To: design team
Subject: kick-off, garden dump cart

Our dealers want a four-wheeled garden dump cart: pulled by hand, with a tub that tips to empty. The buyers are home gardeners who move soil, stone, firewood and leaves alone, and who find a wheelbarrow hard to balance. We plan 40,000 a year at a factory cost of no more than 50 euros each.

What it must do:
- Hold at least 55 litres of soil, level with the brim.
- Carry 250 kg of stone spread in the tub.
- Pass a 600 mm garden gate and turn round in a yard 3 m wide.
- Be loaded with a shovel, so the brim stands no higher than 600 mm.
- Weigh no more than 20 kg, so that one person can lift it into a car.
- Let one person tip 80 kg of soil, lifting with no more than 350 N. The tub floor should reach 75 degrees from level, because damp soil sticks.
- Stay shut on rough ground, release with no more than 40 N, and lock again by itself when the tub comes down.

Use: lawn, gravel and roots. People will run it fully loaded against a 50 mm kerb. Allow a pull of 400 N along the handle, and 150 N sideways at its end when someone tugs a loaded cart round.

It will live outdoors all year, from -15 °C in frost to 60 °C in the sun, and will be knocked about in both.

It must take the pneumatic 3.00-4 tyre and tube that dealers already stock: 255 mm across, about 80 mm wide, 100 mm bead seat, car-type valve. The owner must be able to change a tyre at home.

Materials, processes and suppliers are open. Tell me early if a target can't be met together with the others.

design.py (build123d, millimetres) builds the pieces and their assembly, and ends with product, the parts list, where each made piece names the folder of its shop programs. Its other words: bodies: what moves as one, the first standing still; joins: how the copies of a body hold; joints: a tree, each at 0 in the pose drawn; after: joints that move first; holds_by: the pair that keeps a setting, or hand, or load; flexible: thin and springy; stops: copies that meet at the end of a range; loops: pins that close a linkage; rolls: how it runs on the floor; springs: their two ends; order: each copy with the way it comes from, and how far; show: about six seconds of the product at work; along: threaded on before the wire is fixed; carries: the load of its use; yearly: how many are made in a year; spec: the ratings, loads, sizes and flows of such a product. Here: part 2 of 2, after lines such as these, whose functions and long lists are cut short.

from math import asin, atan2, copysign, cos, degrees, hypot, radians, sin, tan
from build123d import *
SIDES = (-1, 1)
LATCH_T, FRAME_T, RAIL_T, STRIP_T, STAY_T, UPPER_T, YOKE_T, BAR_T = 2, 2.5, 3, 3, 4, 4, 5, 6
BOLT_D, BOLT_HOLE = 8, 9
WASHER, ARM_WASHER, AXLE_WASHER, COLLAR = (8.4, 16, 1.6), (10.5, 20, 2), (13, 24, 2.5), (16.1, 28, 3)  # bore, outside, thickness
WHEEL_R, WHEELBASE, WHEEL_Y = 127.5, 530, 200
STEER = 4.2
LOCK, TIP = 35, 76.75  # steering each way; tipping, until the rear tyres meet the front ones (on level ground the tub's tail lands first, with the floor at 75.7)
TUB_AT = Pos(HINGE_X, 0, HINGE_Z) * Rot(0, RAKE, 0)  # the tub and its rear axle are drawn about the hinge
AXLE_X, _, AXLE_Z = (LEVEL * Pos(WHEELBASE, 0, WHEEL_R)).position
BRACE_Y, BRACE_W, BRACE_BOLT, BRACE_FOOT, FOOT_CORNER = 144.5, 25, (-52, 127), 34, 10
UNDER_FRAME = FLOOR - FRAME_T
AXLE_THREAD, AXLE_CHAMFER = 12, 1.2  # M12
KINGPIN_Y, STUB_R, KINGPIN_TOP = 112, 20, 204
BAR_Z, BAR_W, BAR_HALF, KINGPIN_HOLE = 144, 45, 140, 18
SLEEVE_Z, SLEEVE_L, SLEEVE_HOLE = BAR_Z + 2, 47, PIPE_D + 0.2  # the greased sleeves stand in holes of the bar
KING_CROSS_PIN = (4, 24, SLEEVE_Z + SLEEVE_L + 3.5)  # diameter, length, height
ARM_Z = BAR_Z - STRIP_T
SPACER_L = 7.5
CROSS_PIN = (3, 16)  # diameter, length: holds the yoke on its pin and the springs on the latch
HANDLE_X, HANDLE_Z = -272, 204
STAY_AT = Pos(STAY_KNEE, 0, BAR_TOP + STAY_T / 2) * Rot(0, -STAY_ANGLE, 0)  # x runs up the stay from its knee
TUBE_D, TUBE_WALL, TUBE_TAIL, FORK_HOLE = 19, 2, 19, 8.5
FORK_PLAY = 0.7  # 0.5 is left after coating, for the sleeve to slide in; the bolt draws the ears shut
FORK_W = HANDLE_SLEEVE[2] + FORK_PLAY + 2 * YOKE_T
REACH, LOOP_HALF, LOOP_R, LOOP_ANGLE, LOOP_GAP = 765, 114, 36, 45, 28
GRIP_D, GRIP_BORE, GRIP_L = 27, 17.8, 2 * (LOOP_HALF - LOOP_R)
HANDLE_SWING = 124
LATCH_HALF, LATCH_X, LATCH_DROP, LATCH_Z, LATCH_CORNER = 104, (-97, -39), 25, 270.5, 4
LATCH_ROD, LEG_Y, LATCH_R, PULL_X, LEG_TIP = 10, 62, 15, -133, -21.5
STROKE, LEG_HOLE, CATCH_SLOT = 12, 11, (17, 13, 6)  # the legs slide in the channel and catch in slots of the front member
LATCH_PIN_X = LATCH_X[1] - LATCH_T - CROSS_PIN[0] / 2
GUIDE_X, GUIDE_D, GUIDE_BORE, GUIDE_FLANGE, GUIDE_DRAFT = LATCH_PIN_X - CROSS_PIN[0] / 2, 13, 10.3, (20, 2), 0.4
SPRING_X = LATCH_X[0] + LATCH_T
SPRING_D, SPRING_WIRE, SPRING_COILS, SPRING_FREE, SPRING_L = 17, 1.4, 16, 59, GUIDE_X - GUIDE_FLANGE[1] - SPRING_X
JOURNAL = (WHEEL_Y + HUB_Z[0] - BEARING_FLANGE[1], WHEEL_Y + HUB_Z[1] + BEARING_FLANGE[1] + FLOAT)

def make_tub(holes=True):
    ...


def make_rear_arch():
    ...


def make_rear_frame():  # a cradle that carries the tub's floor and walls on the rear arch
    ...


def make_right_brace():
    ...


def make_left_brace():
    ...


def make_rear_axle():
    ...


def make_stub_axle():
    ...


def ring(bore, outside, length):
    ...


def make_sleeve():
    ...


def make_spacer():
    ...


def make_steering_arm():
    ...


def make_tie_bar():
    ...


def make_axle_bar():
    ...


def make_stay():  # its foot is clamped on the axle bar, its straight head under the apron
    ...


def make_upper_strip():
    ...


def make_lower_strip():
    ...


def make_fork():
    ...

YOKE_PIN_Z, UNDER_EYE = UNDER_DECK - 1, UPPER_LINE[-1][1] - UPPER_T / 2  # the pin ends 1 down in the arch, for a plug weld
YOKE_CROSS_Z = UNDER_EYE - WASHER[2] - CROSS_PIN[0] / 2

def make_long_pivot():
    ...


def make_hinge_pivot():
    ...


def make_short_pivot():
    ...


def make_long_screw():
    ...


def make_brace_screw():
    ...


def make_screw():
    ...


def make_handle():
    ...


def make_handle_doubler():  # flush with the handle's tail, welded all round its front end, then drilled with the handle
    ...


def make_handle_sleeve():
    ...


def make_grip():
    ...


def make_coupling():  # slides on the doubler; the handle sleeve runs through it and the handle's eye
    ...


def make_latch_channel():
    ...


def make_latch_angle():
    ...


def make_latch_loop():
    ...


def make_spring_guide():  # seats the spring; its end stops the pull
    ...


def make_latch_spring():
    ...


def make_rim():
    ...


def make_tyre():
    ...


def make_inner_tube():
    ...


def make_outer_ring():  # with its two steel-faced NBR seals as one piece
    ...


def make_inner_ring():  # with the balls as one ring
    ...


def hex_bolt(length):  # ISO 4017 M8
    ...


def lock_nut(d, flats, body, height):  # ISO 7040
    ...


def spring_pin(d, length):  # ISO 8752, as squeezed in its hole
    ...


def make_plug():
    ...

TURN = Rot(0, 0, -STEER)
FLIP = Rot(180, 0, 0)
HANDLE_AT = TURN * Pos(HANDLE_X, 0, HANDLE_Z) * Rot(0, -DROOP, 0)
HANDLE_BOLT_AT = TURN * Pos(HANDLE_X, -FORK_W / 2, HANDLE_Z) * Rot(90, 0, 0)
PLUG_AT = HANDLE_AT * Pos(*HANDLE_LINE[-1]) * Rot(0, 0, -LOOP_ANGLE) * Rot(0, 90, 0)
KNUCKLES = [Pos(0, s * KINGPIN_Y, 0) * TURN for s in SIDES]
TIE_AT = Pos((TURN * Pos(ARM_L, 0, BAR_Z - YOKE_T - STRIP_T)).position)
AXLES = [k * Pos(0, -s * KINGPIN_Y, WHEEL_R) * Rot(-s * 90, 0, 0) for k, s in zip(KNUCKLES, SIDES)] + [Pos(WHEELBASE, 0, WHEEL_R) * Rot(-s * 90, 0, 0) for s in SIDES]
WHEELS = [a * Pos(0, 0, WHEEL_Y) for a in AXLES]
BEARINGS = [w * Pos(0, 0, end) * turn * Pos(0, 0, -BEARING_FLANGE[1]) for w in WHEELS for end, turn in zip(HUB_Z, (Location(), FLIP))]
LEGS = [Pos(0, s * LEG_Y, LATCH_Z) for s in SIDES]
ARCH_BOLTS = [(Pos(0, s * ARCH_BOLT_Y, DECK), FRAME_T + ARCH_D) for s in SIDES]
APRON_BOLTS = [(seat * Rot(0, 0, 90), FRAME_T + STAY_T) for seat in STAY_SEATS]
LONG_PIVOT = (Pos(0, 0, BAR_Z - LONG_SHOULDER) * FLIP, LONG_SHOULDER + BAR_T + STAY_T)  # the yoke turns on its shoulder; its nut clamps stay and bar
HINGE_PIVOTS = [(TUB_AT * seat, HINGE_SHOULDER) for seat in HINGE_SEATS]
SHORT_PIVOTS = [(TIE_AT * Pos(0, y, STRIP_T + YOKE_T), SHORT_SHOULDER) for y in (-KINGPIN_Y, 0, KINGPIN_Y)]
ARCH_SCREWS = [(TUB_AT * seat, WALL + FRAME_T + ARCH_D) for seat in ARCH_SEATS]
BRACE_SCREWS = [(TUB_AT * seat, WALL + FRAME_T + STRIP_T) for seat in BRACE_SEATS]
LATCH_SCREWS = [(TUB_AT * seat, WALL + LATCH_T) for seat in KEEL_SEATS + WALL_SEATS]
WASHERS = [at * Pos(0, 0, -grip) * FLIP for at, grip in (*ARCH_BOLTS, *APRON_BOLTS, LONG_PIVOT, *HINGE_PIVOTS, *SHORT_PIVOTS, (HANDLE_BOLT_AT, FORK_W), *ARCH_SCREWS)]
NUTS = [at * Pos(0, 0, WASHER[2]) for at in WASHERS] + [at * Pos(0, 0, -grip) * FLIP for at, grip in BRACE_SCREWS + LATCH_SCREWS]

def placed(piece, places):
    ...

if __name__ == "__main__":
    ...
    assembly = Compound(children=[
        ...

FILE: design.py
        Pos(0, 0, YOKE_CROSS_Z) * Rot(0, 90, 0) * spring_pin(*CROSS_PIN),  # Yoke cross pin-1
        Pos(0, 0, BAR_Z) * make_axle_bar(),  # Axle bar-1
        *placed(make_sleeve(), [Pos(0, s * KINGPIN_Y, SLEEVE_Z) for s in SIDES]),  # Sleeve
        Location() * make_stay(),  # Stay-1

        *placed(make_stub_axle(), [k * Pos(0, 0, WHEEL_R) * Rot(0, 0, 90 - s * 90) for k, s in zip(KNUCKLES, SIDES)]),  # Stub axle
        *placed(make_steering_arm(), [KNUCKLES[0] * Pos(0, 0, BAR_Z) * FLIP, KNUCKLES[1] * Pos(0, 0, ARM_Z)]),  # Steering arm
        *placed(ring(*COLLAR), [a * Pos(0, 0, BRACE_Y) for a in AXLES[:2]]),  # Collar
        *placed(spring_pin(*KING_CROSS_PIN[:2]), [k * Pos(0, 0, KING_CROSS_PIN[2]) * Rot(0, 90, 0) for k in KNUCKLES]),  # Kingpin cross pin
        TIE_AT * Rot(0, 0, 90) * make_tie_bar(),  # Tie bar-1
        TURN * make_upper_strip(),  # Upper strip-1
        TURN * make_lower_strip(),  # Lower strip-1
        TURN * Pos(0, 0, HANDLE_Z) * make_fork(),  # Fork-1
        HANDLE_AT * make_handle(),  # Handle-1
        HANDLE_AT * Pos(TUBE_TAIL, 0, 0) * Rot(0, -90, 0) * make_handle_doubler(),  # Handle doubler-1
        HANDLE_AT * make_coupling(),  # Coupling-1
        HANDLE_BOLT_AT * Pos(0, 0, YOKE_T + FORK_PLAY / 2 - FORK_W) * make_handle_sleeve(),  # Handle sleeve-1
        HANDLE_AT * Pos(-REACH, GRIP_L / 2, 0) * Rot(90, 0, 0) * make_grip(),  # Grip-1
        PLUG_AT * make_plug(),  # Plug-1
        TUB_AT * make_tub(),  # Tub-1
        TUB_AT * make_rear_frame(),  # Rear frame-1
        TUB_AT * Pos(AXLE_X, 0, UNDER_FRAME) * make_rear_arch(),  # Rear arch-1
        TUB_AT * Pos(AXLE_X, 0, AXLE_Z) * make_rear_axle(),  # Rear axle-1
        TUB_AT * make_left_brace(),  # Left brace-1
        TUB_AT * make_right_brace(),  # Right brace-1
        Location() * make_latch_channel(),  # Latch channel-1
        Location() * make_latch_angle(),  # Latch angle-1
        Pos(0, 0, LATCH_Z) * make_latch_loop(),  # Latch loop-1
        *placed(make_latch_spring(), [leg * Pos(SPRING_X, 0, 0) * Rot(0, 90, 0) for leg in LEGS]),  # Latch spring
        *placed(make_spring_guide(), [leg * Pos(GUIDE_X, 0, 0) * Rot(0, -90, 0) for leg in LEGS]),  # Spring guide
        *placed(spring_pin(*CROSS_PIN), [leg * Pos(LATCH_PIN_X, 0, 0) * Rot(90, 0, 0) for leg in LEGS]),  # Latch cross pin
        *placed(make_spacer(), [a * Pos(0, 0, JOURNAL[0] - SPACER_L) for a in AXLES]),  # Spacer
        *placed(make_rim(), WHEELS),  # Rim
        *placed(make_tyre(), WHEELS),  # Tyre
        *placed(make_inner_tube(), WHEELS),  # Inner tube
        *placed(make_outer_ring(), BEARINGS),  # Outer ring
        *placed(make_inner_ring(), BEARINGS),  # Inner ring
        *placed(ring(*AXLE_WASHER), [a * Pos(0, 0, JOURNAL[1]) for a in AXLES]),  # Axle washer
        *placed(lock_nut(AXLE_THREAD, 18, 10.8, 14.4), [a * Pos(0, 0, JOURNAL[1] + AXLE_WASHER[2]) for a in AXLES]),  # Axle nut
        *placed(hex_bolt(30), [at for at, _ in ARCH_BOLTS]),  # Arch bolt
        *placed(hex_bolt(20), [at for at, _ in APRON_BOLTS]),  # Stay bolt
        LONG_PIVOT[0] * make_long_pivot(),  # Long pivot-1
        *placed(make_hinge_pivot(), [at for at, _ in HINGE_PIVOTS]),  # Hinge pivot
        *placed(make_short_pivot(), [at for at, _ in SHORT_PIVOTS]),  # Short pivot
        *placed(ring(*ARM_WASHER), [TIE_AT * Pos(0, s * KINGPIN_Y, STRIP_T) for s in SIDES]),  # Arm washer
        HANDLE_BOLT_AT * hex_bolt(65),  # Handle bolt-1
        *placed(make_long_screw(), [at for at, _ in ARCH_SCREWS]),  # Long screw
        *placed(make_brace_screw(), [at for at, _ in BRACE_SCREWS]),  # Brace screw
        *placed(make_screw(), [at for at, _ in LATCH_SCREWS]),  # Screw
        *placed(ring(*WASHER), [*WASHERS, Pos(0, 0, UNDER_EYE) * FLIP]),  # Washer
        *placed(lock_nut(BOLT_D, 13, 6.8, 9.2), NUTS),  # Nut
    ])


# ---------------------------------------------------------------- product


def copies(name, *numbers):
    return [f"{name}-{n}" for n in numbers]


def point(place):
    return list(place.position)


def way(place, direction=(0, 0, 1)):
    return list((place * Pos(direction)).position - place.position)


def put(names, direction=None, travel=40):
    return {"put": names, "from": list(direction), "travel": travel} if direction else {"put": names}


def made(folder, material, finish="black paint"):
    return {"folder": folder, "material": material, "finish": finish}


S235, S355, HEADING = "mild steel S235", "structural steel S355", "cold-heading steel C10C"
TYRE = "pneumatic tyre 3.00-4 with diamond tread and inner tube, 255 x 82, 150 kg"
BEARING = "flanged wheel ball bearing 2RS, unground, 16 x 35 x 11, flange 38, NBR lip seals, greased, zinc plated, 130 kg"
SMALL_PIN = {"bought": "slotted spring pin ISO 8752 3 x 16, heavy duty, 6.32 kN, zinc flake", "material": "spring steel", "finish": "zinc steel", "grams": 0.5, "flexible": True}
WHEEL_NAMES = ["front left", "front right", "rear left", "rear right"]
ABOVE, BELOW, AHEAD, BEHIND, LEFT, RIGHT = (0, 0, 1), (0, 0, -1), (-1, 0, 0), (1, 0, 0), (0, -1, 0), (0, 1, 0)
TUB_UP, TUB_DOWN = way(TUB_AT), way(TUB_AT, BELOW)
INNER_RINGS = [copies("Inner ring", 2 * n + 1, 2 * n + 2) for n in range(4)]
AXLE_PARTS = [[f"Spacer-{n + 1}", f"Axle washer-{n + 1}", f"Axle nut-{n + 1}", *INNER_RINGS[n]] for n in range(4)]


def bolted(bolts, numbers, head_side):
    """Bolts go in from one side, then their washers and nuts from the other."""
    other = [-v for v in head_side]
    return [put(bolts, head_side, 68 if "Handle" in bolts[0] else 35), put(copies("Washer", *numbers), other, 22), put(copies("Nut", *numbers), other, 20)]


def wheel_steps(n):
    out, inward, k = way(AXLES[n]), way(AXLES[n], BELOW), n + 1
    return [
        {"group": f"wheel {k}", "steps": [
            put([f"Rim-{k}"]),
            put([f"Outer ring-{2 * k - 1}", f"Inner ring-{2 * k - 1}"], inward, 15),
            put([f"Outer ring-{2 * k}", f"Inner ring-{2 * k}"], out, 15),
            put([f"Tyre-{k}", f"Inner tube-{k}"], out, 90)]},  # each bead drops into the well and is levered over the flange; then pumped to 2 bar
        put([f"Spacer-{k}"], out, 90), put([f"@wheel {k}"], out, 90), put([f"Axle washer-{k}"], out, 25), put([f"Axle nut-{k}"], out, 25),
    ]


product = {
    "name": "Tipping garden cart",
    "yearly": 40000,
    "pieces": {
        "Tub": made("tub", "PP", "#2c2c30 plastic"),
        "Left rail": made("left_rail", S355),
        "Right rail": made("right_rail", S355),
        "Front member": made("front_member", S355),
        "Middle member": made("middle_member", S355),
        "Front arch": made("front_arch", S355),

        "Rear arch": made("rear_arch", S355),
        "Rear frame": made("rear_frame", S355),
        "Left brace": made("left_brace", S355),
        "Right brace": made("right_brace", S355),
        "Rear axle": made("rear_axle", S355),
        "Axle bar": made("axle_bar", S355),
        "Sleeve": made("sleeve", S235),
        "Yoke pin": made("yoke_pin", HEADING),
        "Stay": made("stay", S355),
        "Stub axle": made("stub_axle", S355),
        "Steering arm": made("steering_arm", S355),
        "Tie bar": made("tie_bar", S355),
        "Upper strip": made("upper_strip", S355),
        "Lower strip": made("lower_strip", S355),
        "Fork": made("fork", S355),
        "Long pivot": made("long_pivot", HEADING, "zinc steel"),
        "Hinge pivot": made("hinge_pivot", HEADING, "zinc steel"),
        "Short pivot": made("short_pivot", HEADING, "zinc steel"),
        "Long screw": made("long_screw", HEADING, "zinc steel"),
        "Brace screw": made("brace_screw", HEADING, "zinc steel"),
        "Screw": made("screw", HEADING, "zinc steel"),
        "Handle": made("handle", S355),
        "Handle doubler": made("handle_doubler", S355),
        "Handle sleeve": made("handle_sleeve", S355, "zinc steel"),
        "Coupling": made("coupling", "PP", "black plastic"),
        "Grip": made("grip", "foam", "black rubber"),
        "Latch channel": made("latch_channel", S235),
        "Latch angle": made("latch_angle", S235),
        "Latch loop": made("latch_loop", S235, "zinc steel"),
        "Latch spring": made("latch_spring", "stainless steel 304", "stainless steel"),
        "Spring guide": made("spring_guide", "PP", "black plastic"),
        "Spacer": made("spacer", S235, "zinc steel"),
        "Rim": made("rim", "PP-GF30", "black plastic"),
        "Tyre": {"bought": TYRE, "material": "rubber", "finish": "black rubber", "grams": 850},
        "Inner tube": {"bought": TYRE, "material": "butyl rubber", "finish": "black rubber", "grams": 170, "flexible": True},
        "Outer ring": {"bought": BEARING, "material": "bearing steel", "finish": "zinc steel", "grams": 21},

        "Inner ring": {"bought": BEARING, "material": "bearing steel", "finish": "zinc steel", "grams": 19},
        "Axle washer": {"bought": "ISO7089 M12"},
        "Axle nut": {"bought": "ISO7040 M12"},
        "Arch bolt": {"bought": "ISO4017 M8x30", "material": "bolt steel 23MnB4", "finish": "zinc flake steel"},  # the hexagon bolts are coated to ISO 10683, silver, for 480 h of salt spray
        "Stay bolt": {"bought": "ISO4017 M8x20", "material": "bolt steel 23MnB4", "finish": "zinc flake steel"},
        "Handle bolt": {"bought": "ISO4017 M8x65", "material": "bolt steel 23MnB4", "finish": "zinc flake steel"},
        "Washer": {"bought": "ISO7089 M8"},
        "Arm washer": {"bought": "ISO7089 M10"},
        "Nut": {"bought": "ISO7040 M8"},
        "Collar": {"bought": "washer for pins DIN 1440, 16 x 28 x 3, bare steel", "material": "mild steel", "finish": "black paint", "grams": 9.7},  # coated with its stub axle
        "Kingpin cross pin": {"bought": "slotted spring pin ISO 8752 4 x 24, heavy duty, 11.24 kN, zinc flake", "material": "spring steel", "finish": "zinc steel", "grams": 1.4, "flexible": True},
        "Latch cross pin": SMALL_PIN,
        "Yoke cross pin": SMALL_PIN,
        "Plug": {"bought": "tube end plug for tube dia. 19 x 1-2", "material": "polyethylene", "finish": "black plastic", "grams": 1.3},
    },
    "bodies": {  # pivot bolts, their washers and the bearings' inner rings float in their seats; each goes with one of its two bodies
        "chassis": [],
        "yoke": ["Upper strip-1", "Lower strip-1", "Fork-1", "Handle sleeve-1", "Handle bolt-1", "Washer-11", "Nut-11"],
        "tie bar": ["Tie bar-1", *copies("Arm washer", 1, 2), *copies("Short pivot", 1, 2, 3), *copies("Washer", 8, 9, 10), *copies("Nut", 8, 9, 10)],
        **{f"{side} knuckle": [f"{name}-{n + 1}" for name in ("Stub axle", "Steering arm", "Collar", "Kingpin cross pin")] + AXLE_PARTS[n] for n, side in enumerate(("left", "right"))},
        "handle": ["Handle-1", "Handle doubler-1", "Coupling-1", "Grip-1", "Plug-1"],
        "tub": ["Tub-1", "Rear frame-1", "Rear arch-1", "Rear axle-1", "Left brace-1", "Right brace-1", "Latch channel-1", "Latch angle-1", *copies("Latch spring", 1, 2), *AXLE_PARTS[2], *AXLE_PARTS[3],
                *copies("Long screw", 1, 2), *copies("Brace screw", 1, 2), *copies("Screw", 1, 2, 3, 4), *copies("Hinge pivot", 1, 2), *copies("Washer", 6, 7, 12, 13), *copies("Nut", 6, 7, *range(12, 20))],
        "latch": ["Latch loop-1", *copies("Spring guide", 1, 2), *copies("Latch cross pin", 1, 2)],
        **{f"{name} wheel": [f"Rim-{k}", f"Tyre-{k}", f"Inner tube-{k}", *copies("Outer ring", 2 * k - 1, 2 * k)] for k, name in enumerate(WHEEL_NAMES, 1)},
    },
    "joins": [
        # Welds are MIG; their beads are not drawn
        *[[rail, member, "weld"] for rail in ("Left rail-1", "Right rail-1") for member in ("Front member-1", "Middle member-1")],
        *[[sleeve, other, "weld"] for sleeve in copies("Sleeve", 1, 2) for other in ("Axle bar-1", "Front arch-1")],
        ["Axle bar-1", "Front arch-1", "weld"], ["Yoke pin-1", "Front arch-1", "weld"],
        *[["Rear axle-1", other, "weld"] for other in ("Rear arch-1", "Left brace-1", "Right brace-1")],  # each from its inboard side
        *[[f"{name}-{n}", f"Stub axle-{n}", "weld"] for name in ("Steering arm", "Collar") for n in (1, 2)],
        ["Upper strip-1", "Fork-1", "weld"], ["Lower strip-1", "Fork-1", "weld"], ["Latch angle-1", "Latch channel-1", "weld"], ["Handle doubler-1", "Handle-1", "weld"],
        *[[f"Kingpin cross pin-{n}", f"Stub axle-{n}", "press"] for n in (1, 2)],
        *[[f"Latch cross pin-{n}", "Latch loop-1", "press"] for n in (1, 2)],
        ["Yoke cross pin-1", "Yoke pin-1", "press"],
        *[[f"Outer ring-{n + 1}", f"Rim-{n // 2 + 1}", "press"] for n in range(8)],  # their flanges lie on the hub's ends
        *[[f"Tyre-{n}", f"Rim-{n}", "press"] for n in (1, 2, 3, 4)],  # the air presses the beads on seat and flanges
        ["Grip-1", "Handle-1", "press"], ["Plug-1", "Handle-1", "press"],
    ],
    "joints": [
        {"name": "steer", "type": "hinge", "on": "chassis", "moves": "yoke", "at": [0, 0, BAR_Z], "axis": ABOVE, "range": [STEER - LOCK, STEER + LOCK]},
        {"name": "tie", "type": "hinge", "on": "yoke", "moves": "tie bar", "at": point(TIE_AT), "axis": ABOVE},
        *[{"name": f"{side} kingpin", "type": "hinge", "on": "chassis", "moves": f"{side} knuckle", "at": [0, s * KINGPIN_Y, SLEEVE_Z + SLEEVE_L / 2], "axis": ABOVE} for s, side in zip(SIDES, ("left", "right"))],
        # The handle lies on the floor at 0 and leans on the tub at the other end
        {"name": "handle", "type": "hinge", "on": "yoke", "moves": "handle", "at": point(HANDLE_AT), "axis": way(TURN, RIGHT), "range": [0, HANDLE_SWING], "holds_by": "hand"},
        {"name": "tip", "type": "hinge", "on": "chassis", "moves": "tub", "at": point(TUB_AT), "axis": RIGHT, "range": [0, TIP], "after": {"latch": STROKE, "steer": STEER}, "holds_by": "hand"},
        {"name": "latch", "type": "slide", "on": "tub", "moves": "latch", "at": [SPRING_X, 0, LATCH_Z], "axis": AHEAD, "range": [0, STROKE]},
        *[{"name": name, "type": "hinge", "on": on, "moves": f"{name} wheel", "at": point(wheel), "axis": way(TURN if "front" in name else Location(), RIGHT)} for name, on, wheel in zip(WHEEL_NAMES, ("left knuckle", "right knuckle", "tub", "tub"), WHEELS)],
    ],
    "loops": [{"between": ["tie bar", f"{side} knuckle"], "at": point(TIE_AT * Pos(0, s * KINGPIN_Y, STRIP_T)), "axis": ABOVE} for s, side in zip(SIDES, ("left", "right"))],
    "stops": [
        *[{"joint": "steer", "at": STEER + s * LOCK, "between": ["Lower strip-1", "Axle bar-1"]} for s in SIDES],
        {"joint": "handle", "at": HANDLE_SWING, "between": ["Handle-1", "Tub-1"]},
        {"joint": "tip", "at": 0, "between": ["Tub-1", "Front member-1"]},
        {"joint": "tip", "at": TIP, "between": ["Tyre-3", "Tyre-1"]},
        {"joint": "latch", "at": 0, "between": ["Latch cross pin-1", "Latch channel-1"]},
        {"joint": "latch", "at": STROKE, "between": ["Spring guide-1", "Latch channel-1"]},
    ],
    "springs": [{"copy": f"Latch spring-{n}", "from": ["tub", point(leg * Pos(SPRING_X, 0, 0))], "to": ["latch", point(leg * Pos(SPRING_X + SPRING_L, 0, 0))]} for n, leg in enumerate(LEGS, 1)],
    "rolls": {"along": AHEAD, "wheels": [[name, f"Tyre-{k}"] for k, name in enumerate(WHEEL_NAMES, 1)]},
    "order": [
        put(["Front member-1", "Middle member-1"]), put(["Left rail-1", "Right rail-1"], ABOVE),
        {"group": "steering", "steps": [
            {"group": "front axle", "steps": [put(["Front arch-1"]), put(["Yoke pin-1"], BELOW), put(copies("Sleeve", 1, 2), BELOW, 60), put(["Axle bar-1"], BELOW)]},
            put(["@front axle"]),
            *[step for n in (1, 2) for step in (
                {"group": f"knuckle {n}", "steps": [put([f"Stub axle-{n}"]), put([f"Steering arm-{n}"], ABOVE, 70), put([f"Collar-{n}"], way(AXLES[n - 1]), 90)]},
                put([f"@knuckle {n}"], BELOW, 70), put([f"Kingpin cross pin-{n}"], way(TURN, AHEAD), 30))],
            {"group": "yoke", "steps": [put(["Fork-1"]), put(["Upper strip-1", "Lower strip-1"], way(TURN, BEHIND), 20)]},
            {"put": ["@yoke"], "path": [[0, 0, -18], way(TURN, (-130, 0, 0))]},
            put(["Washer-14"], BELOW, 20), put(["Yoke cross pin-1"], AHEAD, 20),
            put(["Stay-1"], BEHIND), put(["Long pivot-1"], BELOW), *[{"put": [name], "path": [[0, 0, 20], [0, -50, 0], [-60, 0, 0]]} for name in ("Washer-5", "Nut-5")],
            put(copies("Short pivot", 1, 2, 3), ABOVE, 24), put(copies("Arm washer", 1, 2), BELOW, 24), put(["Tie bar-1"], BELOW, 24), put(copies("Washer", 8, 9, 10), BELOW, 20), put(copies("Nut", 8, 9, 10), BELOW, 20)]},
        put(["@steering"], BELOW),
        *bolted(copies("Arch bolt", 1, 2), [1, 2], ABOVE), *bolted(copies("Stay bolt", 1, 2), [3, 4], way(STAY_AT)),
        {"group": "tub", "steps": [
            put(["Tub-1"]), put(["Rear frame-1"], TUB_DOWN),
            {"group": "rear axle", "steps": [put(["Rear arch-1"]), put(["Rear axle-1"], LEFT, 390), put(["Left brace-1"], LEFT, 100), put(["Right brace-1"], RIGHT, 100)]},
            put(["@rear axle"], TUB_DOWN),
            *bolted(copies("Long screw", 1, 2), [12, 13], TUB_UP), put(copies("Brace screw", 1, 2), TUB_UP), put(copies("Nut", 14, 15), TUB_DOWN, 20),
            {"group": "latch", "steps": [
                put(["Latch channel-1"]), put(["Latch angle-1"], ABOVE),
                {"group": "left spring", "steps": [put(["Spring guide-1"]), put(["Latch spring-1"], AHEAD)]}, put(["@left spring"], BELOW),
                {"group": "right spring", "steps": [put(["Spring guide-2"]), put(["Latch spring-2"], AHEAD)]}, put(["@right spring"], BELOW),
                put(["Latch loop-1"], AHEAD, 80), put(["Latch cross pin-1"], LEFT, 55), put(["Latch cross pin-2"], RIGHT, 55)]},
            put(["@latch"], AHEAD, 50),
            put(copies("Screw", 1, 2), ABOVE), put(copies("Nut", 16, 17), BELOW, 30),
            put(copies("Screw", 3, 4), BEHIND, 25), put(copies("Nut", 18, 19), AHEAD, 20)]},
        {"put": ["@tub"], "path": [[-10, 0, 0], [0, 0, 60]]},
        *bolted(["Hinge pivot-1"], [6], RIGHT), *bolted(["Hinge pivot-2"], [7], LEFT),
        *[step for n in range(4) for step in wheel_steps(n)],
        {"group": "handle", "steps": [
            {"group": "handle tube", "steps": [put(["Handle-1"]), put(["Handle doubler-1"], way(HANDLE_AT, BEHIND), 50)]},
            put(["@handle tube"]), {"put": ["Grip-1"], "along": "Handle-1"}, put(["Plug-1"], way(PLUG_AT), 15), put(["Coupling-1"], way(HANDLE_AT, BEHIND), 65), put(["Handle sleeve-1"], way(HANDLE_BOLT_AT), 50)]},
        put(["@handle"], way(TURN, AHEAD), 60), *bolted(["Handle bolt-1"], [11], way(HANDLE_BOLT_AT)),
    ],
    "show": [
        {"move": {"handle": 55, "steer": STEER}, "seconds": 0.8},
        {"move": {"roll": 400}, "seconds": 1.2},
        {"move": {"steer": STEER + LOCK}, "seconds": 0.6},
        {"move": {"steer": STEER}, "seconds": 0.6},
        {"move": {"latch": STROKE}, "seconds": 0.4},
        {"move": {"tip": 0.9 * TIP}, "seconds": 1.5},
        {"move": {"tip": 0}, "seconds": 1.2},
        {"move": {"latch": 0}, "seconds": 0.3},
    ],
    "carries": [{"on": ["Tub-1"], "newtons": 2940}],
    "spec": {
        "size": [None, 510, 505],
        "grams": 15700,
        "loads": [
            {"on": "Grip-1", "newtons": 400, "way": way(HANDLE_AT, AHEAD), "at": point(HANDLE_AT * Pos(-REACH, 0, 0))},
            {"on": "Grip-1", "newtons": 150, "way": way(HANDLE_AT, LEFT), "at": point(HANDLE_AT * Pos(-REACH, 0, 0))},  # tugging the loaded cart round at its lock
            {"on": "Latch loop-1", "newtons": 340, "way": ABOVE, "at": [PULL_X, 0, LATCH_Z]},
        ],
    },
}
